We keep losing orders from small machine builders who need one motorised axis and don't want to design it themselves. I'd like a ready-made ball screw linear slide: they bolt it to their machine, put on their own servo and fix their load on top. Expect about 500 a year. It's a middle-priced product: cost matters, but it has to feel solid and run without play when it reverses.

It needs 315 mm of travel from stop to stop, 0.32 m/s and 2,000 N of working thrust. The usual servos give 2.4 Nm continuously and run up to 5,000 rpm. The carriage must take 5,760 N down or sideways, 177 Nm in roll and 186 Nm in pitch. Those are separate limits, measured at the level of the guide. Under full load it shouldn't sag more than 0.1 mm in mid-stroke compared with the ends. Keep it within 720 mm long, 200 mm wide and 90 mm high, and under 20 kg so that two people can place it easily.

It lies flat on milled machine beds, not ground ones, and customers will tap M8 holes where we tell them. Load plates come with four M12 bolts on a 160 mm square. The servos come with a coupling housing that has a 55 mm spigot, 3 mm high at most, and four M8 bolts on 55 x 40 mm; the coupling can be bored to suit. Some people will hang a belt housing on that end instead, with M6 bolts 51.5 mm to each side of the screw, 22 mm above it and 25 mm below. Chips and dust fall on the stretch beyond the carriage, away from the motor, so cover that from above and from both sides. The motor end sits under the machine's own guard and can stay open. Greasing has to work without taking anything apart. No motor, switches or cables from us.

---

**What the loads ask of the guide**

Four bearings in a rectangle carry the carriage. With two guides 100 mm apart and bearings 101 mm apart along the travel, 5,760 N down puts 1,440 N on each. Roll adds or removes 177 / 0.1 / 2 = 885 N, and pitch 186 / 0.101 / 2 = 921 N. The central force therefore decides the bearing size.

A side force on the payload face also rolls the carriage. That face ends up 34 mm above the guide, so 5,760 N there would make 196 Nm, over the roll limit. The full side force is allowed only at guide level; at the face the limit is 177 / 0.034 = 5,200 N.

**Round shafts on continuous rails**

Profiled rails would be stiffer for their size, but they follow the errors of a bed that is only milled. Self-aligning ball bushings on round shafts tolerate it better.

Shafts held only at their ends would be cheaper. Over a 540 mm span, a 30 mm shaft with 2,880 N in the middle bends 1.1 mm if its ends are hinged and 0.3 mm if they are clamped. Both miss 0.1 mm, so each shaft lies on an aluminium rail along its whole free length.

The bushings are open, 30 x 47 x 68 mm and rated at 5,020 N, 3.5 times the central load. A 56 degree gap lets the rail pass. The rail tapers from 32 mm at its foot to a 12 mm neck, which keeps more than 1 mm clear of the gap.

A side force of 2,880 N per rail tries to roll the shaft off the neck. It acts 13.75 mm above the neck's edges, and the screws pull 6 mm from one edge: 2,880 x 13.75 / 6 = 6.6 kN. One M8 screw carries that at 180 MPa. The 7 mm foot sees about 40 MPa between web and bed bolt.

**Screw lead set by the motor**

A 5 mm lead needs 2,000 x 0.005 / (2π x 0.9) = 1.8 Nm and 3,840 rpm. A 10 mm lead needs 3.5 Nm, too much for the usual servo; a 2.5 mm lead needs 7,680 rpm. With 5 mm, 0.6 Nm is left for drag.

The 20 mm screw has a 17.5 mm root. Even taken as hinged at both bearings, 573 mm apart, it whirls only at about 6,400 rpm and buckles at 28 kN. The bought set is rated at 14 kN, so at constant full thrust it lasts (14 / 2)³ = 343 million turns, or 1,700 km. Its nut is preloaded, which removes the backlash.

The screw lies level with the shafts. Thrust taken at the payload face then makes 2,000 x 0.034 = 68 Nm of pitch, well under 186 Nm.

**Holding the nut inside the carriage**

A flanged nut on the carriage's front would meet the drive block first and cost travel. A plain 38 x 40 mm nut slides inside instead, up to a shoulder. A key stops it turning, and an M40 x 1.5 ring clamps it through an 80 mm sleeve.

The sleeve is aluminium with a 1.9 mm wall. The ring's 3.8 kN shorten it by 0.02 mm, so it acts as a spring. At 20 K of warming, an estimated 2.4 kN remain. A steel sleeve would shorten by only 0.007 mm, while the carriage outgrows 120 mm of steel by 0.026 mm: the nut would come loose.

**End blocks that hang on the shafts**

The blocks stand clear of the bed by 13.5 mm. Thrust goes from block to shafts, rails and bed. Each shaft seat is slit to the side and closed by an M14 screw, so the blocks can be aligned before they are tightened. At 40 Nm I estimate 14 kN of grip per block, to be tested.

The drive block holds a 12 x 42 x 25 mm angular contact bearing, rated at 17 kN, behind an M45 x 1.5 ring. With rubbing seals it would be limited to about 3,800 rpm, or 0.317 m/s, 1 % too slow. It therefore has gap seals and is bought for at least 5,000 rpm. A slotted M12 x 1 nut preloads it. The motor journal is 10 mm, because the nut must pass over it. At the far end a 6201 bearing slides in its seat as the screw warms; 20 K lengthens the screw by about 0.14 mm.

**Covering 354 mm and folding into 39**

A telescopic steel cover would need at least ten nested boxes. With 1 mm sheet and a 1 mm gap under each they take 20 mm of height, and only 19 mm lie between shafts and payload face.

Folding bellows fit. There are 15 mm between shaft and bellows side, so the pleats are 13 mm deep. Twelve plain pleats hold about 330 mm of cloth, less than the 354 mm needed. A second, low fold in each brings this to 500 mm, 71 % of it drawn out at most. Pressed solid, with its inner frames, the bellows is 29 mm long. A 45 mm post on the far block stops the carriage while it is still 39 mm.

Ribs snap over the shafts and carry the bellows. A strip on each rail lies 0.5 mm under its side edge, so chips cannot fly straight in there. On spacers, the strip would leave 9 mm open above the rail's foot, and chips that pile up on the bed would get in. It therefore lies on a continuous 9 mm bar, notched for the bed bolts. The two bars add 0.3 kg. The strip's holes over those bolts reach 3 mm outside the bellows, so they need six 15 mm plastic caps, to be pressed in flush once the slide is bolted down. The caps aren't in the model yet.

**How the pieces are made at 500 a year**

- Carriage and rails: own extrusions in 6063-T6, about 90 m and 540 m a year. The carriage's bushing seats are bored from both ends, so the tool reaches only 73.7 mm into each; between the seats the bore stays as extruded.
- Blocks: milled from 6061-T6 bar and slit last, so that the seats are bored in a stiff piece.
- Shafts: hardened, ground stock, cut, drilled and tapped.
- Rings, slotted nut and locating screws: turned steel. The sleeve is turned from aluminium tube.
- Bars under the strips: 6061-T6 flat bar, milled to 9 mm, notched and drilled. Turned over, the same bar fits the other side.
- Strips and bellows frames: laser-cut. The frame at the far block is steel because it carries threads; the one at the carriage is aluminium.
- Bought: screw set, bushings, wipers, bearings, bellows, stop post, nipples, key, circlip, plug and standard screws; the hole caps are still to be added.

There are no cables or hoses.

**Assembly and service**

Shafts are screwed to their rails from below, and the bars and strips go on. The carriage is filled with bushings, nut and screw, sleeve and ring, then pushed on to the shafts. Far block and drive block follow. The slotted nut is tightened from the motor side and locked through a 7 mm hole in the boss, the clamps are closed, and the bellows drops on from above.

Four adjusting screws take the play out of the bushings. They are reached from below with the carriage at the drive block, where no strip is in the way. Five nipples in the carriage's sides grease the bushings and the nut. The end bearings are greased for life.

**Check against the brief**

- Travel 315 mm: met, 180 mm one way and 135 mm the other. The controller should stay 10 mm short of each stop, which leaves 295 mm.
- Speed 0.32 m/s: met as far as fixed bearing and whirling go, not yet settled for the screw set. It takes 0.32 / 0.005 x 60 = 3,840 rpm; the bearing is bought for at least 5,000 rpm, and the screw whirls at about 6,400 rpm. Before release, the screw set's maker must confirm 3,840 rpm. Gap seals keep dust out less well than rubbing ones.
- Thrust 2,000 N: met on bearing and screw ratings and at 1.8 Nm. The block clamps and the warm nut clamp are to be tested.
- 5,760 N, 177 Nm and 186 Nm: met by calculation at guide level, with the limit at the payload face given above.
- Sag of 0.1 mm: to be tested on a milled bed.
- No play on reversing: met cold by the preloaded nut and bearing, not shown warm. At 20 K the drive block outgrows its 25 mm steel bearing by about 0.0055 mm; the clamp left by the M45 ring must be worked out, and a spring element added if it is lost. Bushing adjustment is to be tested by drag.
- Size: met, 654 x 180 x 78 mm against 720 x 200 x 90 mm.
- Mass under 20 kg: met, about 18 kg estimated, of which the shafts are 6.7 kg.
- Load and belt holes: met, M12 on a 160 mm square and M6 at 51.5 mm to each side, 22 mm above and 25 mm below the screw. The belt pull that the 10 mm journal can take is still to be calculated.
- Motor interface: the M8 holes fit at 55 x 40 mm, the spigot not surely. The recess is 3 mm deep, so a full 3 mm spigot has no depth to spare, and the recess must be cut deeper. The spigot must also be open over the slotted nut's 26 mm crown, which turns level with the floor of the recess; the buyer has to confirm that.
- M8 bed bolts: met with sixteen 9 mm holes, but the bellows must come off to reach half of them.
- Cover beyond the carriage: met against chips from above and from both sides, once the hole caps are added. Foot, bar and strip close 7 + 9 + 3 = 19 mm above the bed, and the bellows begins at 19.5 mm. Fine dust can still pass that slit, which needs a lip or brush along the bellows' edge. Cloth life is to be tested.
- Greasing in place: met.
- Middle price: not costed; prices at 500 a year are needed before release.

Some weak spots stay open. The stops have no buffers, so a crash at full speed is hard on the screw; its force must be calculated, and buffers fitted if screw or bearing can't bear it. A shaft can be changed only after its rail is off the bed, and the buyer must be asked whether that will do. The screw back-drives, so anyone who mounts the slide upright needs a brake in the motor.

design.py (build123d, millimetres) builds the pieces and their assembly, and ends with product, the parts list, where each made piece names the folder of its shop programs. Its other words: bodies: what moves as one, the first standing still; joins: how the copies of a body hold; joints: a tree, each at 0 in the pose drawn; flexible: thin and springy; stops: copies that meet at the end of a range; couples: gears, screws, belts and cables; order: each copy with the way it comes from, and how far; show: about six seconds of the product at work; stands: false if it is held, hung or bolted down; mounted: what a wall, door or bench holds; slings: cloth or cord fast to two bodies; carries: the load of its use; yearly: how many are made in a year; spec: the ratings, loads, sizes and flows of such a product; tools: tool points with their payload; unit: two parts of one bought reducer or screw. Part 1 of 2:

FILE: design.py
"""Ball screw slide on two supported shafts, size 30-180: one bare axis, sold without a motor."""

import math

from build123d import *


# Layout. X is the travel. Heights on carriage, blocks and bellows count from the screw's axis.
WIDTH = 180
SPAN = 540  # between the end blocks
AXIS_Z = 44  # screw and shafts above the bed
SHAFT_D, SHAFT_Y = 30, 50
EDGE = 0.5  # chamfer on outer edges and at the mouths of bores
SINK = 0.3  # countersink at the mouths of tapped holes
SLIP = 0.02  # taken off a shaft that is pushed into its H7 seat
PITCH = {3: 0.5, 4: 0.7, 6: 1, 8: 1.25, 12: 1.75, 14: 2}  # ISO metric coarse
CORE = {3: 2.5, 4: 3.3, 6: 5, 8: 6.8, 12: 10.2, 14: 12}
CLEAR = {3: 3.4, 4: 4.5, 8: 9, 14: 15}
DRILL_POINT = 140
SIDES = (-1, 1)
CORNERS = [(end, side) for end in SIDES for side in SIDES]

# Support rails, shafts and bracing rails
RAIL_L, RAIL_W, FOOT_T = SPAN - 1, 72, 7
RAIL_BASE, RAIL_NECK, RAIL_BLEND = 32, 12, 2
NECK_Z = AXIS_Z - math.sqrt(SHAFT_D**2 - RAIL_NECK**2) / 2
RELIEF_W, RELIEF_T = 18, 1  # channel under the foot
BOLT_D, BOLT_Y = 9, 25.5  # bed face: clearance holes for M8
BOLT_X = [-202 + 139 * k for k in range(4)]
SHAFT_SCREW, SHAFT_SCREW_L, SHAFT_SCREW_Z, SHAFT_SCREW_BORE, SHAFT_TAP = 8, 30, 10, 14, 14
SHAFT_CHAMFER = 0.8
BRACE_L, BRACE_T, BRACE_TOP, BRACE_IN, BRACE_OUT = 356, 3, 19, 64, 87
BRACE_X = SPAN / 2 - 1 - BRACE_L / 2  # its front end lies under the carriage
ACCESS_D = 15  # lets a key reach the bed bolts
POST_X = [BRACE_X + 66 * (k - 2.5) for k in range(6)]  # screws through a bracing rail and its bar
POST_Y, POST_SCREW, POST_SCREW_L = 21, 3, 16
BAR_T, BAR_IN, BAR_OUT = BRACE_TOP - BRACE_T - FOOT_T, 68, 86  # closes the side between foot and bracing rail
SUNK_HEAD = 6.72  # across the head of an ISO 10642 M3

# End blocks
BLOCK_H, DRIVE_T, FAR_T = 61, 39, 28
SHAFT_L = DRIVE_T + SPAN + FAR_T
SHAFT_X = (FAR_T - DRIVE_T) / 2
BOSS_W, BOSS_T = 72, 13
SLIT = 2
CLAMP, CLAMP_L, CLAMP_Y, CLAMP_BORE, CLAMP_SINK = 14, 40, 75, 24, 15  # at 40 Nm a block holds 14 kN on the shafts
DRIVE_CLAMP_X, FAR_CLAMP_X = -26, 14
PILOT_D, PILOT_T = 55, 3  # motor face: H7 centring recess
MOTOR_TAP, MOTOR_TAP_L, MOTOR_HOLES = 8, 14, (55, 40)
BELT_TAP, BELT_TAP_L, BELT_Y, BELT_Z = 6, 9, 51.5, (22, -25)  # for a side drive's housing
THROAT_D = 33
PIN_HOLE_D, PIN_HOLE_X = 7, -43.5  # a pin through it holds the slotted nut, and a key reaches the nut's set screws
FRAME_Y = 86  # screws of the bellows' frames
FRAME_SCREW, FAR_SCREW_L, FAR_SCREW_BORE, FAR_SCREW_SINK = 3, 25, 6, 6
STOP_L, STOP_AF, STOP_Z, STOP_STUD, STOP_STUD_L, STOP_TAP = 45, 10, -22.5, 6, 10, 12  # post on the far block, under the screw, which the carriage's keel meets

# Bearings
JOURNAL_SEAT = 12
FIXED_D, FIXED_W, FIXED_HUB, FIXED_SEAL, FIXED_X = 42, 25, 25, 34, -12  # ZKLN1242-2Z and its inner face
FLOAT_D, FLOAT_W, FLOAT_HUB, FLOAT_X, FLOAT_BORE_L = 32, 10, 18.4, 4, 19  # 6201-2RS
RING_PITCH, UNDERCUT_W = 1.5, 3  # both threaded rings, and the relief behind their threads
BEARING_RING_D, BEARING_RING_L, BEARING_RING_NOSE, BEARING_RING_TAP = 45, 11.5, 2.5, 10
SPANNER_D, SPANNER_L = 3, 4
NOSE_D, BEARING_SPANNER_R = 41.5, 19.3
LOCK_PITCH, LOCK_L, LOCK_D, LOCK_CROWN_D, LOCK_CROWN_L = 1, 12, 32, 26, 3.5  # slotted nut M12 x 1
LOCK_SLOT_W, LOCK_SLOT_R, LOCK_HOLE_R, LOCK_HOLE_L = 4, 9.5, 9.3, 3
LOCK_SCREW, LOCK_TIP_D, LOCK_TIP_L = 4, 2.5, 1.5  # radial set screws with brass tips
LOCK_SCREW_L = (LOCK_D - JOURNAL_SEAT) // 2
LOCK_PIN_D, LOCK_PIN_L = 4, 4
LOCK_PIN_Z = FIXED_X - FIXED_W - PIN_HOLE_X - 1.5
CLIP_GROOVE_D, CLIP_GROOVE_W, CLIP_T = 11.5, 1.1, 1  # DIN 471 12 x 1

# Ball screw set 20 x 5, right-handed: a rolled and hardened screw with machined ends, and its nut
SCREW_D, LEAD = 20, 5  # 0.32 m/s at 3840 rpm
BALL_D, BALL_CIRCLE = 3, 20.6
TRACK_R, CONTACT_ANGLE = 1.62, 45  # gothic arch; each ball bears on both flanks, so there is no backlash
ARCH_OFFSET = (TRACK_R - BALL_D / 2) * math.sin(math.radians(CONTACT_ANGLE))
COLLAR_D = 17
JOURNAL_D = 10  # h7, for a clamping coupling; at 12 the M12 slotted nut could not pass over it
JOURNAL_OUT = 34
JOURNAL_X = -SPAN / 2 - DRIVE_T - BOSS_T - JOURNAL_OUT
LOCK_X = -SPAN / 2 + FIXED_X - FIXED_W  # where the slotted nut meets the bearing
LOCK_THREAD = (LOCK_X - LOCK_L - 2, LOCK_X)
LOCK_RELIEF_D, LOCK_RELIEF_W = 10.5, 2
CLIP_X = SPAN / 2 + FLOAT_X + FLOAT_W
SCREW_END_X = CLIP_X + 3

# Ball nut: ground, filled with graded balls to 2 % preload, and closed by two wipers. It never leaves its screw.
NUT_D, NUT_L, NUT_BORE, NUT_X = 38, 40, 21, 4 * LEAD
CIRCUITS, LOADED_BALLS, BALL_STEP = 4, 18, 17  # loaded balls in a circuit, and the degrees between them
NUT_WIPER_D, NUT_WIPER_T, NUT_WIPER_LUG = 28, LEAD, 3
NUT_GREASE_D, NUT_GREASE_Z, GREASE_ANGLE = 2.5, 4, 115  # grease hole between two circuits
KEY_W, KEY_L, KEY_SUNK, KEY_ANGLE, KEYWAY_R = 5, 20, 3, -45, 21.3  # DIN 6885 A 5 x 5 x 20
KEY_SEAT_W, KEYWAY_W = KEY_W - SLIP, KEY_W + SLIP  # tight in the nut, sliding in the carriage
NUT_RING_D, NUT_RING_L, SCREW_HOLE, NUT_SPANNER_R = 40, 10, 23, 16
# The ring's 3.8 kN squeeze the thin aluminium sleeve by 0.02. Of that clamp 2.4 kN are left at 20 K over the shop's warmth
SLEEVE_D, SLEEVE_BORE = 37.8, 34

# Carriage
CARRIAGE_L, CARRIAGE_TOP, CARRIAGE_LOW, KEEL_R = 180, 34, -24, 29
NUT_SEAT_L = CARRIAGE_L / 2 + NUT_X + NUT_L / 2
SLEEVE_L = NUT_SEAT_L - NUT_L - NUT_RING_L
NUT_RING_TAP = 12
RUNOUT_D, RUNOUT_W = 43, 4  # groove at the nut's shoulder in which the keyway ends
LOAD_TAP, LOAD_TAP_L, LOAD_SQUARE = 12, 18, 160  # payload face
BUSH_D, BUSH_ROOM, GAP_ANGLE = 47, 79, 56  # H7 bores for open ball bushings of 30 mm; the catalogue's room for one between separate wipers
BUSH_X = (CARRIAGE_L - BUSH_ROOM) / 2  # at 52 the 5 wide wiper could not go in flush
BUSH_L, BUSH_END_D, BUSH_END_L, BUSH_CAGE_D, BUSH_HOLE_L = 68, 44, 1.5, 31.5, 3
BUSH_SEAT_L, CORED_D = 73.7, 34  # a boring head reaches each seat from its own end; between them the bore stays as extruded
BUSH_ROWS, BUSH_BALLS, BUSH_BALL_D = (20, 75, 130), 9, 4.5  # load plates, in degrees from the top to each side
ADJUSTER, ADJUSTER_L, ADJUSTER_ANGLE = 6, 10, BUSH_ROWS[-1]  # from below, on the lowest outer load plate; 30 degrees of a turn take up 0.08
ADJUSTER_SPOT_D, ADJUSTER_SPOT_R, ADJUSTER_SPOT_L = 7, 33, 10  # its spot face, counted from the shaft's axis
WIPER_T = 5
WIPER_TIGHT, WIPER_LIP, WIPER_SQUEEZE = 0.3, 1, 0.3  # oversize of the case, width of the lip, and its squeeze on the shaft
LOCATOR, LOCATOR_TOP, LOCATOR_THREAD, LOCATOR_SEAT, LOCATOR_TIP = 8, 0.3, 9, 13.5, 19  # depths from the side
LOCATOR_TAP = LOCATOR_TOP + LOCATOR_THREAD + 2
LOCATOR_SHANK, LOCATOR_PIN, LOCATOR_HOLE, LOCATOR_KEY, LOCATOR_SOCKET = 6.2, 3.5, 3.6, 4, 3.5
CAM_TAP, CAM_TAP_L, CAM_X = 4, 8, 43  # for a switch cam; at 44.5 they would meet the locating screws' threads
FRAME_Z, FRAME_TAP_L, FRAME_SCREW_L = 5.5, 6.5, 8
NIPPLE_X, NIPPLE_Z, NIPPLE_BORE, NIPPLE_SINK, NIPPLE_AF, NIPPLE_H = 65, 24, 17, 5, 11, 4.5
NIPPLE, NIPPLE_PITCH, NIPPLE_L, NIPPLE_TAP_L = 10, 1, 5.5, 8  # DIN 3405 A M10 x 1
NUT_NIPPLE_X, NUT_WAY_L = 10, 88  # the nut's own nipple in the far side; its way passes between the bushing seats
FEED_X, FEED_Y = 29, -19.5  # plugged port in the top, for a grease line to the nut
PLUG, PLUG_PITCH, PLUG_L, PLUG_SUNK, PLUG_TAP, FEED_L = 8, 1, 8, 0.5, 10, 26  # DIN 906 M8 x 1
GALLERY_CUT, GALLERY_OFF, GALLERY_X = 32, 7, (6, 30)  # crescent over the nut, which joins both ways to its grease hole
PASSAGE_D = CORE[LOCATOR]  # grease way to a bushing
GROOVE_D, GROOVE_W, GROOVE_CUT = 49, 7, 40  # grease groove over each bushing; it ends well short of the rail's gap

# Bellows
PLEATS, PLEAT_W, PLEAT_TOP, PLEAT_LOW, PLEAT_DEPTH = 12, 160, 30, -24.5, 13
CLOTH, CREASE, RIB_T = 0.25, 0.5, 0.5
# The shafts allow no deeper pleat, so each has a second, low fold in its bottom. That makes 500 of cloth, 71 % of it drawn out at most
LOW_CREST = 7.5
FRAME_T = 3
INNER_T, INNER_INSET, INNER_SCREW_L, HEAD_SUNK = 2, 8.5, 5, 0.5
INNER_HOLES = [(side * y, 16.5) for y in (24, 68) for side in SIDES]
RIB_EYE, RIB_MOUTH, FRAME_EYE, SCREW_NOTCH = 30.4, 29, 34, 24  # the ribs snap over the shafts, the frames drop over them
BELLOWS_FROM, BELLOWS_TO = CARRIAGE_L / 2 + FRAME_T, SPAN / 2 - FRAME_T
PLEAT_PITCH = (BELLOWS_TO - BELLOWS_FROM - RIB_T) / PLEATS

# The carriage meets the drive block at one end, and the stop post at the other. The user's controller stays two leads short of each.
TRAVEL = (CARRIAGE_L / 2 - SPAN / 2, SPAN / 2 - CARRIAGE_L / 2 - STOP_L)
OVERRUN = 2 * LEAD
BELLOWS_RANGE = [round(BELLOWS_TO - BELLOWS_FROM - mm) for mm in TRAVEL[::-1]]  # 39 to 354; pressed solid, with its inner frames, it is 29 long
MM_PER_DEGREE = -LEAD / 360

HIGH = (Align.CENTER, Align.CENTER, Align.MAX)


def facing(at, out):
    """A place whose z points out of a face."""
    return Plane(origin=at, z_dir=out).location


def radial(angle, z=0):
    """A plane through the z axis that looks outward at that angle; its y runs along the axis."""
    return Plane(Location((0, 0, z), (0, 0, angle)) * Plane.YZ.location)


def drill_depth(d, thread_length):
    """A blind tapped hole is drilled three pitches deeper than its thread."""
    return thread_length + 3 * PITCH[d]


def drilled(places, d, depth, sink=0):
    with Locations(*places):
        Cylinder(d / 2, depth, align=HIGH, mode=Mode.SUBTRACT)
        if sink:
            Cone(d / 2, d / 2 + sink, sink, align=HIGH, mode=Mode.SUBTRACT)


def pointed(places, d, depth):
    """A hole that ends in the drill's point."""
    drilled(places, d, depth)
    with Locations(*places), Locations((0, 0, -depth)):
        Cone(0, d / 2, d / 2 / math.tan(math.radians(DRILL_POINT / 2)), align=HIGH, mode=Mode.SUBTRACT)


def tapped(places, d, length):
    drilled(places, d, length, SINK)
    pointed(places, CORE[d], drill_depth(d, length))


def turned(outline):
    """Half section through the z axis, from (diameter, z) corners; a third number chamfers that corner."""
    with BuildSketch(Plane.XZ) as section:
        with BuildLine():
            Polyline([(corner[0] / 2, corner[1]) for corner in outline], close=True)
        make_face()
        for d, z, size in (corner for corner in outline if len(corner) > 2):
            chamfer(section.vertices().sort_by_distance((d / 2, z, 0))[0], size)
    return section.sketch


def gap(plane, y=0):
    """The wedge under a shaft through which its rail passes."""
    half = BUSH_D * math.tan(math.radians(GAP_ANGLE / 2))
    with BuildSketch(plane) as wedge:
        Polygon((y, 0), (y - half, -BUSH_D), (y + half, -BUSH_D), align=None)
    return wedge.sketch


# ---------------------------------------------------------------- guide


def rail_section():
    with BuildSketch() as section:
        Rectangle(RAIL_W, FOOT_T, align=(Align.CENTER, Align.MIN))
        Polygon((-RAIL_BASE / 2, FOOT_T), (RAIL_BASE / 2, FOOT_T), (RAIL_NECK / 2, NECK_Z), (-RAIL_NECK / 2, NECK_Z), align=None)
        fillet(section.vertices().filter_by(lambda v: abs(v.X) == RAIL_W / 2 and v.Y == FOOT_T), EDGE)
        fillet(section.vertices().filter_by(lambda v: abs(v.X) == RAIL_BASE / 2 and v.Y == FOOT_T), RAIL_BLEND)
        Rectangle(RELIEF_W, 2 * RELIEF_T, mode=Mode.SUBTRACT)
    return section.sketch


def make_support_rail():
    with BuildPart() as rail:
        extrude(Plane.YZ * rail_section(), RAIL_L / 2, both=True)
        with Locations((0, 0, AXIS_Z)):
            Cylinder(SHAFT_D / 2, RAIL_L, rotation=(0, 90, 0), mode=Mode.SUBTRACT)
        drilled([(x, side * BOLT_Y, FOOT_T) for x in BOLT_X for side in SIDES], BOLT_D, FOOT_T, SINK)
        under_shaft = [facing((x, 0, 0), (0, 0, -1)) for x in BOLT_X]
        drilled(under_shaft, SHAFT_SCREW_BORE, SHAFT_SCREW_Z)
        drilled(under_shaft, CLEAR[SHAFT_SCREW], AXIS_Z)
        # Both flanges take a bracing rail, so that one rail serves left and right
        drilled([(x, side * POST_Y, FOOT_T) for x in POST_X for side in SIDES], POST_SCREW, FOOT_T)
    return rail.part


def make_shaft():
    with BuildPart() as shaft:
        Cylinder(SHAFT_D / 2, SHAFT_L, rotation=(0, 90, 0))
        chamfer(shaft.edges().filter_by(GeomType.CIRCLE), SHAFT_CHAMFER)
        underside = [facing((x - SHAFT_X, 0, -SHAFT_D / 2), (0, 0, -1)) for x in BOLT_X]
        drilled(underside, SHAFT_SCREW, SHAFT_TAP)
        pointed(underside, CORE[SHAFT_SCREW], drill_depth(SHAFT_SCREW, SHAFT_TAP))
    return shaft.part


def bracing_rail(side):
    """The strip on which one side of the bellows slides. Its y counts from the shaft."""
    with BuildPart() as strip:
        with BuildSketch():
            with Locations((0, side * ((BRACE_IN + BRACE_OUT) / 2 - SHAFT_Y))):
                Rectangle(BRACE_L, BRACE_OUT - BRACE_IN)
            with Locations([(x - BRACE_X, side * BOLT_Y) for x in BOLT_X[1:]]):
                Circle(ACCESS_D / 2, mode=Mode.SUBTRACT)
        extrude(amount=BRACE_T)
        drilled([(x - BRACE_X, side * POST_Y, BRACE_T) for x in POST_X], CLEAR[POST_SCREW], BRACE_T, (SUNK_HEAD - CLEAR[POST_SCREW]) / 2)
    return strip.part


def make_near_bracing_rail():
    return bracing_rail(-1)


def make_far_bracing_rail():
    return bracing_rail(1)


def make_bracing_bar():
    """Lies under a bracing rail and keeps chips out. Its y counts from the shaft; turned over, it serves the other side."""
    with BuildPart() as bar:
        with BuildSketch():
            with Locations((0, (BAR_IN + BAR_OUT) / 2 - SHAFT_Y)):
                Rectangle(BRACE_L, BAR_OUT - BAR_IN)
            # Notches, as a round hole would leave no wall towards the shaft
            with Locations([(x - BRACE_X, BOLT_Y) for x in BOLT_X[1:]]):
                Circle(ACCESS_D / 2, mode=Mode.SUBTRACT)
                Rectangle(ACCESS_D, ACCESS_D, align=(Align.CENTER, Align.MAX), mode=Mode.SUBTRACT)
            with Locations([(x - BRACE_X, POST_Y) for x in POST_X]):
                Circle(CLEAR[POST_SCREW] / 2, mode=Mode.SUBTRACT)
        extrude(amount=BAR_T / 2, both=True)
    return bar.part


# ---------------------------------------------------------------- end blocks


def shaft_clamps(way, thickness, clamp_x):
    """In a block that reaches that way from its inner face: two shaft seats, each slit to the side, with a screw across the slit."""
    drilled([facing((0, side * SHAFT_Y, 0), (-way, 0, 0)) for side in SIDES], SHAFT_D, thickness, EDGE)
    for x, out in ((0, -way), (way * thickness, way)):
        drilled([facing((x, side * FRAME_Y, 0), (out, 0, 0)) for side in SIDES], CLEAR[FRAME_SCREW], thickness, SINK)
    tops = [(clamp_x, side * CLAMP_Y, BLOCK_H / 2) for side in SIDES]
    drilled(tops, CLAMP_BORE, CLAMP_SINK, SINK)
    drilled(tops, CLEAR[CLAMP], (BLOCK_H + SLIT) / 2)
    drilled(tops, CLAMP, BLOCK_H)
    with Locations([(way * thickness / 2, side * (SHAFT_Y + WIDTH / 2) / 2, 0) for side in SIDES]):
        Box(thickness, WIDTH / 2 - SHAFT_Y, SLIT, mode=Mode.SUBTRACT)


def make_drive_block():
    face_x = -DRIVE_T - BOSS_T
    with BuildPart() as block:
        with BuildSketch():
            Rectangle(DRIVE_T, WIDTH, align=(Align.MAX, Align.CENTER))
            Rectangle(DRIVE_T + BOSS_T, BOSS_W, align=(Align.MAX, Align.CENTER))
        extrude(amount=BLOCK_H / 2, both=True)
        roots = block.edges().filter_by(Axis.Z).filter_by(lambda e: abs(e.center().X + DRIVE_T) < 0.1 and abs(e.center().Y) < SHAFT_Y)
        chamfer([e for e in block.edges() if e not in roots], EDGE)
        shaft_clamps(-1, DRIVE_T, DRIVE_CLAMP_X)
        # Motor face
        motor_face = [facing((face_x, 0, 0), (-1, 0, 0))]
        drilled(motor_face, PILOT_D, PILOT_T, EDGE)
        drilled(motor_face, THROAT_D, -face_x)
        tapped([facing((face_x, a * MOTOR_HOLES[0] / 2, b * MOTOR_HOLES[1] / 2), (-1, 0, 0)) for a in SIDES for b in SIDES], MOTOR_TAP, MOTOR_TAP_L)
        tapped([facing((-DRIVE_T, side * BELT_Y, z), (-1, 0, 0)) for side in SIDES for z in BELT_Z], BELT_TAP, BELT_TAP_L)
        drilled([(PIN_HOLE_X, 0, BLOCK_H / 2)], PIN_HOLE_D, BLOCK_H / 2, SINK)
        # The fixed bearing goes in from inside, behind a threaded ring
        inner_face = [facing((0, 0, 0), (1, 0, 0))]
        drilled(inner_face, FIXED_D, FIXED_W - FIXED_X)
        drilled(inner_face, BEARING_RING_D, BEARING_RING_TAP, SINK)
        drilled([facing((-BEARING_RING_TAP, 0, 0), (1, 0, 0))], BEARING_RING_D + 0.5, UNDERCUT_W)
    return block.part


def make_far_block():
    with BuildPart() as block:
        Box(FAR_T, WIDTH, BLOCK_H, align=(Align.MIN, Align.CENTER, Align.CENTER))
        chamfer(block.edges(), EDGE)
        shaft_clamps(1, FAR_T, FAR_CLAMP_X)
        drilled([facing((FAR_T, side * FRAME_Y, 0), (1, 0, 0)) for side in SIDES], FAR_SCREW_BORE, FAR_SCREW_SINK)
        # The floating bearing's outer race is free to slide in this seat
        drilled([facing((0, 0, 0), (-1, 0, 0))], FLOAT_D, FLOAT_BORE_L, EDGE)
        tapped([facing((0, 0, STOP_Z), (-1, 0, 0))], STOP_STUD, STOP_TAP)
    return block.part


def make_bearing_ring():
    with BuildPart() as ring:
        revolve(turned([(FIXED_SEAL, 0, SINK), (NOSE_D, 0, SINK), (NOSE_D, BEARING_RING_NOSE), (BEARING_RING_D, BEARING_RING_NOSE, 1),
                        (BEARING_RING_D, BEARING_RING_L, 1), (FIXED_SEAL, BEARING_RING_L, SINK)]), Axis.Z)
        drilled([(side * BEARING_SPANNER_R, 0, BEARING_RING_L) for side in SIDES], SPANNER_D, SPANNER_L)
    return ring.part


def make_slotted_nut():
    """Preloads the fixed bearing. Its collar keeps dirt out of the throat; two radial set screws press brass tips into the screw's thread and lock it."""
    crown_z = LOCK_L - LOCK_CROWN_L
    with BuildPart() as nut:
        revolve(turned([(JOURNAL_SEAT, 0), (FIXED_HUB, 0), (FIXED_HUB, 1), (LOCK_D, 1, SINK), (LOCK_D, crown_z, SINK),
                        (LOCK_CROWN_D, crown_z), (LOCK_CROWN_D, LOCK_L, SINK), (JOURNAL_SEAT, LOCK_L)]), Axis.Z)
        with BuildSketch(Plane.XY.offset(crown_z)):
            with PolarLocations(LOCK_SLOT_R, 4, start_angle=45):
                RectangleRounded(LOCK_D, LOCK_SLOT_W, 1.5, align=(Align.MIN, Align.CENTER))
        extrude(amount=LOCK_CROWN_L, mode=Mode.SUBTRACT)
        pointed([(0, side * LOCK_HOLE_R, LOCK_L) for side in SIDES], LOCK_PIN_D, LOCK_HOLE_L)
        drilled([facing((0, side * LOCK_D / 2, LOCK_PIN_Z), (0, side, 0)) for side in SIDES], LOCK_SCREW, LOCK_D / 2)
        drilled([facing((side * LOCK_D / 2, 0, LOCK_PIN_Z), (side, 0, 0)) for side in SIDES], LOCK_PIN_D, LOCK_PIN_L)
    return nut.part


# ---------------------------------------------------------------- ball screw


def track(z0, z1):
    """The screw's ball track from z0 to z1. It crosses +x at each whole lead."""
    tips = [(BALL_CIRCLE / 2 + ARCH_OFFSET + side * math.sqrt(TRACK_R**2 - ARCH_OFFSET**2), 0) for side in SIDES]
    with BuildPart(mode=Mode.PRIVATE) as turn:
        with BuildLine() as helix:
            Helix(LEAD, LEAD, BALL_CIRCLE / 2)
        with BuildSketch(Plane.XZ):
            with BuildLine():
                RadiusArc(*tips, TRACK_R)
                RadiusArc(*tips, -TRACK_R)
            make_face()
        sweep(path=helix.line, is_frenet=True)
    return [turn.part.moved(Location((0, 0, k * LEAD))) for k in range(math.floor((z0 - TRACK_R) / LEAD), math.ceil((z1 + TRACK_R) / LEAD))]


def screw_outline():
    journal, slip_seat, press_seat = JOURNAL_D - SLIP / 2, JOURNAL_SEAT, JOURNAL_SEAT + SLIP / 2
    relief_end = LOCK_THREAD[1] + LOCK_RELIEF_W
    return [(0, JOURNAL_X), (journal, JOURNAL_X, EDGE), (journal, LOCK_THREAD[0]), (JOURNAL_SEAT, LOCK_THREAD[0], 0.7), (JOURNAL_SEAT, LOCK_THREAD[1]),
            (LOCK_RELIEF_D, LOCK_THREAD[1]), (LOCK_RELIEF_D, relief_end), (slip_seat, relief_end), (slip_seat, LOCK_X + FIXED_W),
            (COLLAR_D, LOCK_X + FIXED_W), (COLLAR_D, -SPAN / 2), (SCREW_D, -SPAN / 2, 1), (SCREW_D, SPAN / 2, 1), (COLLAR_D, SPAN / 2),
            (COLLAR_D, SPAN / 2 + FLOAT_X), (press_seat, SPAN / 2 + FLOAT_X), (press_seat, CLIP_X), (CLIP_GROOVE_D, CLIP_X),
            (CLIP_GROOVE_D, CLIP_X + CLIP_GROOVE_W), (press_seat, CLIP_X + CLIP_GROOVE_W), (press_seat, SCREW_END_X, EDGE), (0, SCREW_END_X)]


def make_ball_screw():
    with BuildPart() as screw:
        revolve(turned(screw_outline()), Axis.Z)
        add(track(-SPAN / 2, SPAN / 2), mode=Mode.SUBTRACT)
    return screw.part


def loaded_balls():
    """Centres of the balls under load. Each circuit lies a turn and a quarter beyond the one before."""
    turns = [450 * (k - (CIRCUITS - 1) / 2) + BALL_STEP * (n - (LOADED_BALLS - 1) / 2) for k in range(CIRCUITS) for n in range(LOADED_BALLS)]
    return [radial(angle, LEAD * angle / 360).offset(BALL_CIRCLE / 2) for angle in turns]


def wiper_outline():
    """A disc with a lug, which keeps the wiper in step with the track."""
    with BuildSketch() as outline:
        Circle(NUT_WIPER_D / 2)
        with Locations((NUT_WIPER_D / 2, 0)):
            Circle(NUT_WIPER_LUG / 2)
    return outline.sketch


def make_ball_nut():
    """The closed nut with its loaded balls."""
    end = NUT_L / 2
    with BuildPart() as nut:
        revolve(turned([(NUT_BORE, -end), (NUT_D - SLIP, -end, EDGE), (NUT_D - SLIP, end, EDGE), (NUT_BORE, end)]), Axis.Z)
        for z in (-end, end - NUT_WIPER_T):
            extrude(Plane.XY.offset(z) * wiper_outline(), NUT_WIPER_T, mode=Mode.SUBTRACT)
        with BuildSketch(radial(KEY_ANGLE).offset(NUT_D / 2 - KEY_SUNK)):
            SlotOverall(KEY_L, KEY_SEAT_W, rotation=90)
        extrude(amount=KEY_SUNK, mode=Mode.SUBTRACT)
        drilled([radial(GREASE_ANGLE, NUT_GREASE_Z).offset(NUT_D / 2)], NUT_GREASE_D, NUT_D / 2)
        with Locations(*loaded_balls()):
            Sphere(BALL_D / 2, rotation=(0, 0, 45))
    return nut.part


def make_nut_wiper():
    """Its bore lies on the screw's crests, and its rib fills the ball track for one whole turn."""
    with BuildPart() as wiper:
        extrude(wiper_outline(), NUT_WIPER_T)
        Cylinder(SCREW_D / 2, 2 * NUT_WIPER_T, mode=Mode.SUBTRACT)
        add(track(0, NUT_WIPER_T))
        split(bisect_by=Plane.XY)
        split(bisect_by=Plane.XY.offset(NUT_WIPER_T), keep=Keep.BOTTOM)
    return wiper.part


def make_nut_ring():
    with BuildPart() as ring:
        revolve(turned([(SCREW_HOLE, 0, SINK), (NUT_RING_D, 0, EDGE), (NUT_RING_D, NUT_RING_L, 1), (SCREW_HOLE, NUT_RING_L, SINK)]), Axis.Z)
        drilled([facing((side * NUT_SPANNER_R, 0, 0), (0, 0, -1)) for side in SIDES], SPANNER_D, SPANNER_L)
    return ring.part


def make_nut_sleeve():
    """Between ring and nut. It grows with the carriage as that warms, and is the spring of the clamp."""
    with BuildPart() as sleeve:
        revolve(turned([(SLEEVE_BORE, 0), (SLEEVE_D, 0, SINK), (SLEEVE_D, SLEEVE_L, SINK), (SLEEVE_BORE, SLEEVE_L)]), Axis.Z)
    return sleeve.part


# ---------------------------------------------------------------- carriage


def carriage_section(stock=0):
    """Across the carriage; as extruded it has stock on its top and sides."""
    with BuildSketch() as section:
        with Locations((0, CARRIAGE_LOW)):
            Rectangle(WIDTH + 2 * stock, CARRIAGE_TOP + stock - CARRIAGE_LOW, align=(Align.CENTER, Align.MIN))
        Circle(KEEL_R)
        with Locations([(side * SHAFT_Y, 0) for side in SIDES]):
            Circle(CORED_D / 2, mode=Mode.SUBTRACT)
        add([gap(Plane.XY, side * SHAFT_Y) for side in SIDES], mode=Mode.SUBTRACT)
    return section.sketch


def adjuster_place(end, side, r):
    """On the axis of an adjusting screw, r from its shaft's axis; its z points down and outward."""
    out = Vector(0, side * math.sin(math.radians(ADJUSTER_ANGLE)), math.cos(math.radians(ADJUSTER_ANGLE)))
    return facing(Vector(end * BUSH_X, side * SHAFT_Y, 0) + out * r, out)


def make_carriage():
    end, flank = CARRIAGE_L / 2, WIDTH / 2

    def on_sides(x, z, depth=0):
        return [facing((a * x, b * (flank - depth), z), (0, b, 0)) for a in SIDES for b in SIDES]

    def on_ends(y, z, depth=0):
        return [facing((a * (end - depth), b * y, z), (a, 0, 0)) for a in SIDES for b in SIDES]

    with BuildPart() as body:
        extrude(Plane.YZ * carriage_section(), end, both=True)
        chamfer(body.edges().filter_by(lambda e: e.center().Z > CARRIAGE_TOP - 0.1 or abs(e.center().Y) > flank - 0.1), EDGE)
        drilled(on_ends(SHAFT_Y, 0), BUSH_D, BUSH_SEAT_L, SINK)
        tapped([(a * LOAD_SQUARE / 2, b * LOAD_SQUARE / 2, CARRIAGE_TOP) for a in SIDES for b in SIDES], LOAD_TAP, LOAD_TAP_L)
        tapped(on_sides(CAM_X, 0), CAM_TAP, CAM_TAP_L)
        tapped(on_ends(FRAME_Y, FRAME_Z), FRAME_SCREW, FRAME_TAP_L)
        # Seat of the ball nut, with its stop, keyway and ring thread
        front = [facing((-end, 0, 0), (-1, 0, 0))]
        drilled(front, SCREW_HOLE, CARRIAGE_L)
        drilled(front, NUT_D, NUT_SEAT_L)
        drilled(front, NUT_RING_D, NUT_RING_TAP)
        drilled([facing((NUT_RING_TAP - end, 0, 0), (-1, 0, 0))], NUT_RING_D + 0.5, UNDERCUT_W)
        with BuildSketch(Plane.YZ.offset(-end)):
            Rectangle(KEYWAY_R, KEYWAY_W, rotation=KEY_ANGLE, align=(Align.MIN, Align.CENTER))
        extrude(amount=NUT_SEAT_L, mode=Mode.SUBTRACT)
        drilled([facing((NUT_X + NUT_L / 2, 0, 0), (1, 0, 0))], RUNOUT_D, RUNOUT_W)
        # A locating screw for each bushing
        drilled(on_sides(BUSH_X, 0), LOCATOR, LOCATOR_TAP)
        drilled(on_sides(BUSH_X, 0), CORE[LOCATOR], LOCATOR_SEAT)
        drilled(on_sides(BUSH_X, 0), LOCATOR_HOLE, flank - SHAFT_Y)
        # An adjusting screw for each bushing presses one load plate on the shaft, and so the shaft into the two rows opposite
        drilled([adjuster_place(a, b, ADJUSTER_SPOT_R + ADJUSTER_SPOT_L) for a, b in CORNERS], ADJUSTER_SPOT_D, ADJUSTER_SPOT_L)
        drilled([adjuster_place(a, b, ADJUSTER_SPOT_R) for a, b in CORNERS], ADJUSTER, ADJUSTER_SPOT_R - SHAFT_D / 2)
        # Four nipples feed the grooves over their bushings, and the fifth feeds the ball nut alone
        nut_port = facing((NUT_NIPPLE_X, flank, NIPPLE_Z), (0, 1, 0))
        ports = [*on_sides(NIPPLE_X, NIPPLE_Z), nut_port]
        drilled(ports, NIPPLE_BORE, NIPPLE_SINK)
        drilled(ports, NIPPLE, NIPPLE_SINK + NIPPLE_TAP_L)
        pointed(on_sides(NIPPLE_X, NIPPLE_Z, NIPPLE_SINK), NIPPLE - NIPPLE_PITCH, NIPPLE_TAP_L + 3 * NIPPLE_PITCH)
        drilled(on_sides(NIPPLE_X, NIPPLE_Z), PASSAGE_D, flank - SHAFT_Y)
        drilled(on_ends(SHAFT_Y, (GROOVE_D - GROOVE_CUT) / 2, end - NIPPLE_X - GROOVE_W / 2), GROOVE_CUT, GROOVE_W)
        pointed([nut_port], NIPPLE - NIPPLE_PITCH, NUT_WAY_L)
        top = [(FEED_X, FEED_Y, CARRIAGE_TOP)]
        pointed(top, PLUG - PLUG_PITCH, FEED_L)
        drilled(top, PLUG, PLUG_TAP)
        with BuildSketch(Plane.YZ.offset(GALLERY_X[0])):
            with PolarLocations(GALLERY_OFF, 1, start_angle=GREASE_ANGLE):
                Circle(GALLERY_CUT / 2)
        extrude(amount=GALLERY_X[1] - GALLERY_X[0], mode=Mode.SUBTRACT)
    return body.part


def make_locating_screw():
    """Its z counts inward from the carriage's side."""
    thread_end = LOCATOR_TOP + LOCATOR_THREAD
    with BuildPart() as screw:
        revolve(turned([(0, LOCATOR_TOP), (LOCATOR, LOCATOR_TOP, EDGE), (LOCATOR, thread_end, EDGE), (LOCATOR_SHANK, thread_end),
                        (LOCATOR_SHANK, LOCATOR_SEAT), (LOCATOR_PIN, LOCATOR_SEAT), (LOCATOR_PIN, LOCATOR_TIP, SINK), (0, LOCATOR_TIP)]), Axis.Z)
        pointed([facing((0, 0, LOCATOR_TOP), (0, 0, -1))], LOCATOR_KEY, LOCATOR_SOCKET + 1)
        with BuildSketch(Plane.XY.offset(LOCATOR_TOP)):
            RegularPolygon(LOCATOR_KEY / 2, 6, major_radius=False)
        extrude(amount=LOCATOR_SOCKET, mode=Mode.SUBTRACT)
    return screw.part


# ---------------------------------------------------------------- bellows


def comb(width, top, low, eye, eye_mouth, hole, radius=0):
    """A plate across the slide that reaches down round both shafts and the screw."""
    with BuildSketch() as plate:
        with Locations((0, low)):
            Rectangle(width, top - low, align=(Align.CENTER, Align.MIN))
        if radius:
            fillet(plate.vertices(), radius)
        for y, round_d, mouth in ((-SHAFT_Y, eye, eye_mouth), (0, SCREW_NOTCH, SCREW_NOTCH), (SHAFT_Y, eye, eye_mouth)):
            with Locations((y, 0)):
                Circle(round_d / 2, mode=Mode.SUBTRACT)
                Rectangle(mouth, -2 * low, align=(Align.CENTER, Align.MAX), mode=Mode.SUBTRACT)
        with Locations(INNER_HOLES):
            Circle(hole / 2, mode=Mode.SUBTRACT)
    return plate.sketch


def cloth_faces():
    """Along the bellows, as (x, depth below the crests): the cloth's outer face and its inner face."""
    low_rib = PLEAT_PITCH / 2
    run = low_rib - RIB_T - 2 * CLOTH - CREASE
    valley = RIB_T + CLOTH + run * PLEAT_DEPTH / (2 * PLEAT_DEPTH - LOW_CREST)
    outer = [(RIB_T + CLOTH, 0), (valley, PLEAT_DEPTH), (valley + CREASE, PLEAT_DEPTH), (low_rib - CLOTH, LOW_CREST)]
    inner = [(x + way * CLOTH, depth + CLOTH) for (x, depth), way in zip(outer, (-1, -1, 1, 1))]
    faces = []
    for half in (outer, inner):
        pleat = half + [(PLEAT_PITCH + RIB_T - x, depth) for x, depth in half[::-1]]
        pleats = [(k * PLEAT_PITCH + x, depth) for k in range(PLEATS) for x, depth in pleat]
        faces.append([(0, half[0][1]), *pleats, (BELLOWS_TO - BELLOWS_FROM, half[0][1])])
    return faces


def make_bellows():
    """One pleated sheet over the top and down both sides, with a rib welded into each high and each low crest. The ribs snap over the shafts and ride on them."""
    outer, inner = cloth_faces()
    with BuildPart() as bellows:
        with BuildLine(Plane.YZ) as crest:
            Polyline((-PLEAT_W / 2, PLEAT_LOW), (-PLEAT_W / 2, PLEAT_TOP), (PLEAT_W / 2, PLEAT_TOP), (PLEAT_W / 2, PLEAT_LOW))
        with BuildSketch(Plane.XY.offset(PLEAT_LOW)):
            with BuildLine():
                Polyline([(x, depth - PLEAT_W / 2) for x, depth in outer + inner[::-1]], close=True)
            make_face()
        sweep(path=crest.line, transition=Transition.RIGHT)
        ribs = [comb(PLEAT_W - 2 * inset, PLEAT_TOP - inset, PLEAT_LOW, RIB_EYE, RIB_MOUTH, CLEAR[FRAME_SCREW]) for inset in (CLOTH, LOW_CREST + CLOTH)]
        extrude([(Plane.YZ.offset(k * PLEAT_PITCH / 2) * ribs[k % 2]).face() for k in range(2 * PLEATS + 1)], RIB_T, dir=(1, 0, 0))
    return bellows.part


def make_inner_frame():
    with BuildPart() as frame:
        extrude(comb(PLEAT_W - 2 * INNER_INSET, PLEAT_TOP - INNER_INSET, CARRIAGE_LOW, FRAME_EYE, FRAME_EYE, FRAME_SCREW, 2), INNER_T)
    return frame.part


def outer_frame(hole_d, hole_z):
    """z = 0 is the face that lies on the carriage or block."""
    with BuildPart() as frame:
        extrude(comb(WIDTH, PLEAT_TOP, CARRIAGE_LOW, FRAME_EYE, FRAME_EYE, CLEAR[FRAME_SCREW], EDGE), FRAME_T)
        drilled([(side * FRAME_Y, hole_z, FRAME_T) for side in SIDES], hole_d, FRAME_T)
        drilled([facing((y, z, 0), (0, 0, -1)) for y, z in INNER_HOLES], CLEAR[FRAME_SCREW], FRAME_T, (SUNK_HEAD - CLEAR[FRAME_SCREW]) / 2 + HEAD_SUNK)
    return frame.part


def make_carriage_frame():
    return outer_frame(CLEAR[FRAME_SCREW], FRAME_Z)


def make_block_frame():
    return outer_frame(FRAME_SCREW, 0)


# ---------------------------------------------------------------- bought parts

CAP_HEADS = {3: (5.5, 3, 2.5), 8: (13, 8, 6), 14: (21, 14, 12)}  # ISO 4762: head, height, key


def socket_screw(outline, top, key, depth):
    with BuildPart() as screw:
        revolve(turned(outline), Axis.Z)
        with BuildSketch(Plane.XY.offset(top)):
            RegularPolygon(key / 2, 6, major_radius=False)
        extrude(amount=-depth, mode=Mode.SUBTRACT)
    return screw.part


def make_cap_screw(d, length):
    across, high, key = CAP_HEADS[d]
    return socket_screw([(0, -length), (d, -length, min(0.12 * d, 0.6)), (d, 0), (across, 0), (across, high, 0.09 * high), (0, high)], high, key, 0.55 * high)


def make_button_screw(d, length):
    return socket_screw([(0, -length), (d, -length, 0.12 * d), (d, 0), (1.9 * d, 0), (1.9 * d, 0.1 * d), (1.5 * d, 0.35 * d), (0.85 * d, 0.55 * d), (0, 0.55 * d)], 0.55 * d, 2, 1)


def make_sunk_screw(d, length):
    return socket_screw([(0, -length), (d, -length, 0.1 * d), (d, (d - SUNK_HEAD) / 2), (SUNK_HEAD, 0), (0, 0)], 0, 2, 1.3)


def make_set_screw(d, length):
    return socket_screw([(0, -length), (d, -length, 0.12 * d), (d, 0), (0, 0)], 0, d / 2, d / 2)


def make_lock_screw():
    tip = LOCK_TIP_L - LOCK_SCREW_L
    return socket_screw([(0, -LOCK_SCREW_L), (LOCK_TIP_D, -LOCK_SCREW_L), (LOCK_TIP_D, tip), (LOCK_SCREW, tip, EDGE), (LOCK_SCREW, 0), (0, 0)], 0, LOCK_SCREW / 2, LOCK_SCREW / 2)


def make_stop_post():
    """z = 0 is the face that bears on the far block."""
    with BuildPart() as post:
        with BuildSketch():
            RegularPolygon(STOP_AF / 2, 6, major_radius=False)
        extrude(amount=STOP_L)
        revolve(turned([(0, -STOP_STUD_L), (STOP_STUD, -STOP_STUD_L, EDGE), (STOP_STUD, 0), (0, 0)]), Axis.Z)
    return post.part


def make_sleeve(bore, d, length, bevel=0.2):
    with BuildPart() as sleeve:
        revolve(turned([(bore, 0), (d, 0, bevel), (d, length, bevel), (bore, length)]), Axis.Z)
    return sleeve.part


def make_fixed_outer():
    """Outer race with its two recessed gap seals."""
    bore = FIXED_HUB + 0.2
    with BuildPart() as race:
        revolve(turned([(bore, 0.5), (FIXED_SEAL, 0.5), (FIXED_SEAL, 0), (FIXED_D, 0, EDGE), (FIXED_D, FIXED_W, EDGE),
                        (FIXED_SEAL, FIXED_W), (FIXED_SEAL, FIXED_W - 0.5), (bore, FIXED_W - 0.5)]), Axis.Z)
    return race.part


def make_circlip():
    with BuildPart() as clip:
        with BuildSketch():
            with Locations((0, -0.4)):
                Circle(CLIP_GROOVE_D / 2 + 1.4)
            with Locations([(side * 2, 7.2) for side in SIDES]):
                Circle(1.6)
                Circle(0.8, mode=Mode.SUBTRACT)
            Circle(CLIP_GROOVE_D / 2, mode=Mode.SUBTRACT)
            Rectangle(1.2, JOURNAL_SEAT, align=(Align.CENTER, Align.MIN), mode=Mode.SUBTRACT)
        extrude(amount=CLIP_T)
    return clip.part


def make_bushing():
    """Open ball bushing as set free of play: sleeve, six load plates, and under each its row of loaded balls. Its gap looks to -y, its locating hole to +x."""
    end, body, step = BUSH_L / 2, BUSH_D - SLIP, BUSH_L / 2 - BUSH_END_L
    row_l = BUSH_BALLS * (BUSH_BALL_D + 0.3)
    with BuildPart() as bushing:
        revolve(turned([(BUSH_CAGE_D, -end), (BUSH_END_D, -end), (BUSH_END_D, -step), (body, -step, EDGE),
                        (body, step, EDGE), (BUSH_END_D, step), (BUSH_END_D, end), (BUSH_CAGE_D, end)]), Axis.Z)
        for angle in (side * row for side in SIDES for row in BUSH_ROWS):
            outward = radial(90 + angle)
            with BuildSketch(outward.offset(BUSH_D / 2 - 1.5)):
                Rectangle(9, row_l + 5)
                Rectangle(7.6, row_l + 3.6, mode=Mode.SUBTRACT)
            extrude(amount=2, mode=Mode.SUBTRACT)
            with Locations(outward.offset((SHAFT_D + BUSH_BALL_D) / 2)):
                with GridLocations(0, row_l / BUSH_BALLS, 1, BUSH_BALLS):
                    Sphere(BUSH_BALL_D / 2, rotation=(90, 90, 0))
        extrude(gap(Plane.XY), end, both=True, mode=Mode.SUBTRACT)
        drilled([facing((BUSH_D / 2, 0, 0), (1, 0, 0))], LOCATOR_HOLE, BUSH_HOLE_L)
    return bushing.part


def make_shaft_wiper():
    """z = 0 is its outer face; it is pressed in flush, in front of the bushing's end."""
    case, lip = BUSH_D + WIPER_TIGHT, SHAFT_D - 2 * WIPER_SQUEEZE
    with BuildPart() as wiper:
        revolve(turned([(lip, 0), (case, 0), (case, WIPER_T, SINK), (SHAFT_D + 4, WIPER_T), (lip, WIPER_LIP)]), Axis.Z)
        extrude(gap(Plane.XY), WIPER_T, mode=Mode.SUBTRACT)
    return wiper.part


def make_nipple():
    with BuildPart() as nipple:
        with BuildSketch():
            RegularPolygon(NIPPLE_AF / 2, 6, major_radius=False)
        extrude(amount=NIPPLE_H)
        Cylinder(NIPPLE / 2, NIPPLE_L, align=HIGH)
        with Locations((0, 0, NIPPLE_H)):
            Cone(1.2, NIPPLE_AF / 2 - 1, 2.5, align=HIGH, mode=Mode.SUBTRACT)
        drilled([(0, 0, NIPPLE_H)], 2.4, NIPPLE_H + NIPPLE_L)
    return nipple.part


def make_key():
    with BuildPart() as key:
        with BuildSketch():
            SlotOverall(KEY_L - SLIP, KEY_W, rotation=90)
        extrude(amount=KEY_W)
        chamfer(key.edges().group_by(Axis.Z)[0], EDGE)
    return key.part


# ---------------------------------------------------------------- assembly


def along(x, y=0, z=0, way=1):
    """A place above the screw's axis whose z points along the travel and whose y points up."""
    return Plane(origin=(x, y, AXIS_Z + z), x_dir=(0, way, 0), z_dir=(way, 0, 0)).location


def across(x, side, z, depth=0, way=1):
    """A place in a side of the carriage whose z points out of it."""
    return facing((x, side * (WIDTH / 2 - depth), AXIS_Z + z), (0, side * way, 0))

KEY_PLACE = along(NUT_X) * radial(KEY_ANGLE).offset(NUT_D / 2 - KEY_SUNK).location
NIPPLES = [*((end * NIPPLE_X, side) for end, side in CORNERS), (NUT_NIPPLE_X, 1)]

if __name__ == "__main__":
    rail, shaft = make_support_rail(), make_shaft()
    shaft_screw, clamp_screw = make_cap_screw(SHAFT_SCREW, SHAFT_SCREW_L), make_cap_screw(CLAMP, CLAMP_L)
    bar = make_bracing_bar()
    post_screw = make_sunk_screw(POST_SCREW, POST_SCREW_L)
    bushing, shaft_wiper, locator, nipple = make_bushing(), make_shaft_wiper(), make_locating_screw(), make_nipple()
    nut_wiper, set_screw, adjuster = make_nut_wiper(), make_lock_screw(), make_set_screw(ADJUSTER, ADJUSTER_L)
    inner_frame = make_inner_frame()
    fold_screw, frame_screw = make_sunk_screw(FRAME_SCREW, INNER_SCREW_L), make_button_screw(FRAME_SCREW, FRAME_SCREW_L)
    far_screw = make_cap_screw(FRAME_SCREW, FAR_SCREW_L)
    posts = [(x, side * (SHAFT_Y + POST_Y)) for side in SIDES for x in POST_X]
    clamp_z = AXIS_Z + BLOCK_H / 2 - CLAMP_SINK
    assembly = Compound(children=[
        *[Location((0, side * SHAFT_Y, 0)) * rail for side in SIDES],  # Support rail
        *[Location((SHAFT_X, side * SHAFT_Y, AXIS_Z)) * shaft for side in SIDES],  # Shaft
        *[Location((x, side * SHAFT_Y, SHAFT_SCREW_Z), (180, 0, 0)) * shaft_screw for side in SIDES for x in BOLT_X],  # Shaft screw
        Location((BRACE_X, -SHAFT_Y, BRACE_TOP - BRACE_T)) * make_near_bracing_rail(),  # Near bracing rail-1
        Location((BRACE_X, SHAFT_Y, BRACE_TOP - BRACE_T)) * make_far_bracing_rail(),  # Far bracing rail-1
        *[Location((BRACE_X, side * SHAFT_Y, FOOT_T + BAR_T / 2), (90 * (1 - side), 0, 0)) * bar for side in SIDES],  # Bracing bar
        *[Location((x, y, BRACE_TOP)) * post_screw for x, y in posts],  # Bracing screw
        Location((-SPAN / 2, 0, AXIS_Z)) * make_drive_block(),  # Drive block-1
        Location((SPAN / 2, 0, AXIS_Z)) * make_far_block(),  # Far block-1
        along(SPAN / 2, 0, STOP_Z, -1) * make_stop_post(),  # Stop post-1
        *[Location((x, side * CLAMP_Y, clamp_z), (0, 0, 15)) * clamp_screw for x in (DRIVE_CLAMP_X - SPAN / 2, FAR_CLAMP_X + SPAN / 2) for side in SIDES],  # Clamp screw
        along(LOCK_X) * make_fixed_outer(),  # Fixed bearing outer-1
        along(LOCK_X) * make_sleeve(JOURNAL_SEAT, FIXED_HUB, FIXED_W),  # Fixed bearing inner-1
        along(LOCK_X + FIXED_W) * make_bearing_ring(),  # Bearing ring-1
        along(LOCK_X, way=-1) * make_slotted_nut(),  # Slotted nut-1
        *[facing((LOCK_X - LOCK_PIN_Z, 0, AXIS_Z + side * LOCK_D / 2), (0, 0, side)) * set_screw for side in SIDES],  # Set screw
        along(SPAN / 2 + FLOAT_X) * make_sleeve(FLOAT_HUB + 0.6, FLOAT_D, FLOAT_W, SINK),  # Floating bearing outer-1
        along(SPAN / 2 + FLOAT_X) * make_sleeve(JOURNAL_SEAT, FLOAT_HUB, FLOAT_W, 0.1),  # Floating bearing inner-1
        along(CLIP_X) * make_circlip(),  # Circlip-1
        along(0) * make_ball_screw(),  # Ball screw-1
        along(NUT_X) * make_ball_nut(),  # Ball nut-1
        *[along(NUT_X + z) * nut_wiper for z in (-NUT_L / 2, NUT_L / 2 - NUT_WIPER_T)],  # Nut wiper
        KEY_PLACE * make_key(),  # Key-1
        along(-CARRIAGE_L / 2) * make_nut_ring(),  # Nut ring-1
        along(NUT_RING_L - CARRIAGE_L / 2) * make_nut_sleeve(),  # Nut sleeve-1
        Location((0, 0, AXIS_Z)) * make_carriage(),  # Carriage-1
        *[along(end * BUSH_X, side * SHAFT_Y, way=side) * bushing for end, side in CORNERS],  # Ball bushing
        *[along(end * CARRIAGE_L / 2, side * SHAFT_Y, way=-end) * shaft_wiper for end, side in CORNERS],  # Shaft wiper
        *[across(end * BUSH_X, side, 0, way=-1) * locator for end, side in CORNERS],  # Locating screw
        *[Location((0, 0, AXIS_Z)) * adjuster_place(end, side, (BUSH_D - SLIP) / 2 + ADJUSTER_L) * adjuster for end, side in CORNERS],  # Adjusting screw
        *[across(x, side, NIPPLE_Z, NIPPLE_SINK) * nipple for x, side in NIPPLES],  # Grease nipple
        Location((FEED_X, FEED_Y, AXIS_Z + CARRIAGE_TOP - PLUG_SUNK)) * make_set_screw(PLUG, PLUG_L),  # Plug-1
        along(CARRIAGE_L / 2) * make_carriage_frame(),  # Carriage frame-1
        along(SPAN / 2, way=-1) * make_block_frame(),  # Block frame-1
        *[along(x) * inner_frame for x in (BELLOWS_FROM + RIB_T, BELLOWS_TO - RIB_T - INNER_T)],  # Inner frame
        Location((BELLOWS_FROM, 0, AXIS_Z)) * make_bellows(),  # Bellows-1
        *[along(x, y, z, way) * fold_screw for x, way in ((CARRIAGE_L / 2 + HEAD_SUNK, -1), (SPAN / 2 - HEAD_SUNK, 1)) for y, z in INNER_HOLES],  # Fold screw
        *[along(BELLOWS_FROM, side * FRAME_Y, FRAME_Z) * frame_screw for side in SIDES],  # Frame screw
        *[along(SPAN / 2 + FAR_T - FAR_SCREW_SINK, side * FRAME_Y) * far_screw for side in SIDES],  # Far frame screw
    ])


def copies(name, first, last=None):
    return [f"{name}-{k}" for k in (range(first, last + 1) if last else range(1, first + 1))]


def put(names, way, travel):
    return {"put": [names] if isinstance(names, str) else names, "from": list(way), "travel": travel}


def thread(male, d, pitch, start, end):
    return {"male": male, "d": d, "pitch": pitch, "from": list(start), "to": list(end)}


def made(folder, material, finish, **more):
    return {"folder": folder, "material": material, "finish": finish, **more}


def guide(k):
    posts = len(POST_X)
    return {"group": f"guide {k}", "steps": [
        {"put": [f"Support rail-{k}"]}, put(f"Shaft-{k}", UP, 20), put(copies("Shaft screw", 4 * k - 3, 4 * k), DOWN, 45),
        put(f"Bracing bar-{k}", UP, 60), put(f"{('Near', 'Far')[k - 1]} bracing rail-1", (0, SIDES[k - 1], 0), 30),
        put(copies("Bracing screw", posts * (k - 1) + 1, posts * k), UP, 60)]}


FRONT, REAR, NEAR, FAR, UP, DOWN = (-1, 0, 0), (1, 0, 0), (0, -1, 0), (0, 1, 0), (0, 0, 1), (0, 0, -1)
ALUMINIUM, EXTRUDED, SHEET, TURNING_STEEL = "aluminium 6061-T6", "aluminium 6063-T6", "aluminium 5052-H32", "free-cutting steel 11SMnPb30"
FIXED_BEARING = "angular contact thrust ball bearing ZKLN1242-2Z 12x42x25, gap seals, for at least 5000 rpm, 17 kN"
FLOATING_BEARING = "deep groove ball bearing 6201-2RS 12x32x10, sealed and greased for life"
BALL_SCREW = "ball screw set 20x5 T7, rolled screw with machined ends, ground preloaded nut 38x40 with track wipers, 14 kN"
GUIDE_N, ROLL_NM, PITCH_NM = 5760, 177, 186
THRUST_N = 2000

BODIES = {
    "frame": ["Support rail-1"],
    "screw": ["Ball screw-1", "Fixed bearing inner-1", "Floating bearing inner-1", "Slotted nut-1", "Circlip-1", *copies("Set screw", 2)],
    "carriage": ["Carriage-1", "Ball nut-1", "Key-1", "Nut ring-1", "Nut sleeve-1", "Plug-1", "Carriage frame-1", "Inner frame-1",
                 *copies("Nut wiper", 2), *copies("Ball bushing", 4), *copies("Shaft wiper", 4), *copies("Locating screw", 4), *copies("Adjusting screw", 4),
                 *copies("Grease nipple", len(NIPPLES)), *copies("Fold screw", 4), *copies("Frame screw", 2)],
}

# The axis has no supply, motor, sensor or cable: the user's servo motor brings them.
product = {
    "name": "Ball screw slide 30-180",
    "yearly": 500,
    "pieces": {
        "Support rail": made("support_rail", EXTRUDED, "aluminium"),
        "Shaft": made("shaft", "hardened shaft steel", "polished steel"),
        "Near bracing rail": made("near_bracing_rail", ALUMINIUM, "#303030 paint"),
        "Far bracing rail": made("far_bracing_rail", ALUMINIUM, "#303030 paint"),
        "Bracing bar": made("bracing_bar", ALUMINIUM, "aluminium"),
        "Drive block": made("drive_block", ALUMINIUM, "aluminium", threads=[thread(False, BEARING_RING_D, RING_PITCH, (0, 0, 0), (-BEARING_RING_TAP, 0, 0))]),
        "Far block": made("far_block", ALUMINIUM, "aluminium"),
        "Bearing ring": made("bearing_ring", TURNING_STEEL, "blackened steel", threads=[thread(True, BEARING_RING_D, RING_PITCH, (0, 0, BEARING_RING_NOSE), (0, 0, BEARING_RING_L))]),
        "Slotted nut": made("slotted_nut", "steel C45", "blackened steel", threads=[thread(False, JOURNAL_SEAT, LOCK_PITCH, (0, 0, 0), (0, 0, LOCK_L))]),
        "Nut ring": made("nut_ring", TURNING_STEEL, "zinc steel", threads=[thread(True, NUT_RING_D, RING_PITCH, (0, 0, 0), (0, 0, NUT_RING_L))]),
        "Nut sleeve": made("nut_sleeve", ALUMINIUM, "aluminium"),
        "Carriage": made("carriage", EXTRUDED, "aluminium", threads=[
            thread(False, NUT_RING_D, RING_PITCH, (-CARRIAGE_L / 2, 0, 0), (NUT_RING_TAP - CARRIAGE_L / 2, 0, 0)),
            *[thread(False, LOCATOR, PITCH[LOCATOR], (end * BUSH_X, side * WIDTH / 2, 0), (end * BUSH_X, side * (WIDTH / 2 - LOCATOR_TAP), 0)) for end, side in CORNERS]]),
        "Locating screw": made("locating_screw", TURNING_STEEL, "blackened steel", threads=[thread(True, LOCATOR, PITCH[LOCATOR], (0, 0, LOCATOR_TOP), (0, 0, LOCATOR_TOP + LOCATOR_THREAD))]),
        "Carriage frame": made("carriage_frame", SHEET, "#202020 paint"),
        "Block frame": made("block_frame", "steel DC01", "#202020 paint"),
        "Inner frame": made("inner_frame", "stainless steel 304", "stainless steel"),
        "Bellows": {"bought": f"folding bellows 160x55, {BELLOWS_RANGE[0]} to {BELLOWS_RANGE[1]} long, open below, {PLEATS} double pleats of PU-coated polyester with PVC ribs",
                    "material": "fabric", "finish": "#262626 plastic", "grams": 110},
        # Screw, nut and wipers are one catalogue set, as its tracks are rolled and ground on machines of their own
        "Ball screw": {"bought": BALL_SCREW, "material": "steel", "finish": "polished steel",
                       "threads": [thread(True, JOURNAL_SEAT, LOCK_PITCH, (0, 0, LOCK_THREAD[0]), (0, 0, LOCK_THREAD[1]))]},
        "Ball nut": {"bought": BALL_SCREW, "material": "steel", "finish": "steel"},
        "Nut wiper": {"bought": BALL_SCREW, "material": "TPU", "finish": "white plastic"},
        # Its sleeve is plastic, and only plates and balls are steel
        "Ball bushing": {"bought": "open self-aligning linear ball bushing 30x47x68, 5020 N", "material": "steel", "finish": "dark grey plastic", "grams": 160},
        # Only its lip is rubber; what is pressed into the bore is a steel case
        "Shaft wiper": {"bought": "open shaft wiper seal 30x47x5, NBR in a galvanised case", "material": "rubber NBR", "finish": "#3a3a3a rubber", "grams": 10},
        "Fixed bearing outer": {"bought": FIXED_BEARING, "material": "steel", "finish": "steel", "grams": 135},
        "Fixed bearing inner": {"bought": FIXED_BEARING, "material": "steel", "finish": "steel", "grams": 65},
        "Floating bearing outer": {"bought": FLOATING_BEARING, "material": "steel", "finish": "steel", "grams": 25},
        "Floating bearing inner": {"bought": FLOATING_BEARING, "material": "steel", "finish": "steel", "grams": 12},
        "Circlip": {"bought": "circlip DIN 471 12x1", "material": "spring steel", "finish": "blackened steel", "flexible": True},
        "Key": {"bought": "parallel key DIN 6885 A 5x5x20", "material": "steel", "finish": "steel"},
        "Grease nipple": {"bought": "funnel grease nipple DIN 3405 A M10x1", "material": "steel", "finish": "zinc steel", "threads": [thread(True, NIPPLE, NIPPLE_PITCH, (0, 0, 0), (0, 0, -NIPPLE_L))]},
        "Plug": {"bought": "screw plug DIN 906 M8x1, taper thread with sealant", "material": "steel", "finish": "blackened steel",
                 "threads": [thread(True, PLUG, PLUG_PITCH, (0, 0, 0), (0, 0, -PLUG_L))]},
        "Stop post": {"bought": f"hexagon stop post {STOP_AF}x{STOP_L} with stud M{STOP_STUD}x{STOP_STUD_L}, steel", "material": "steel", "finish": "zinc steel",
                      "threads": [thread(True, STOP_STUD, PITCH[STOP_STUD], (0, 0, 0), (0, 0, -STOP_STUD_L))]},
        "Clamp screw": {"bought": f"ISO4762 M{CLAMP}x{CLAMP_L}", "finish": "blackened steel"},
        "Shaft screw": {"bought": f"ISO4762 M{SHAFT_SCREW}x{SHAFT_SCREW_L}"},
        "Bracing screw": {"bought": f"ISO10642 M{POST_SCREW}x{POST_SCREW_L}", "finish": "blackened steel"},
        "Set screw": {"bought": f"socket set screw M{LOCK_SCREW}x{LOCK_SCREW_L} with brass tip", "material": "steel", "finish": "blackened steel",
                      "threads": [thread(True, LOCK_SCREW, PITCH[LOCK_SCREW], (0, 0, 0), (0, 0, LOCK_TIP_L - LOCK_SCREW_L))]},
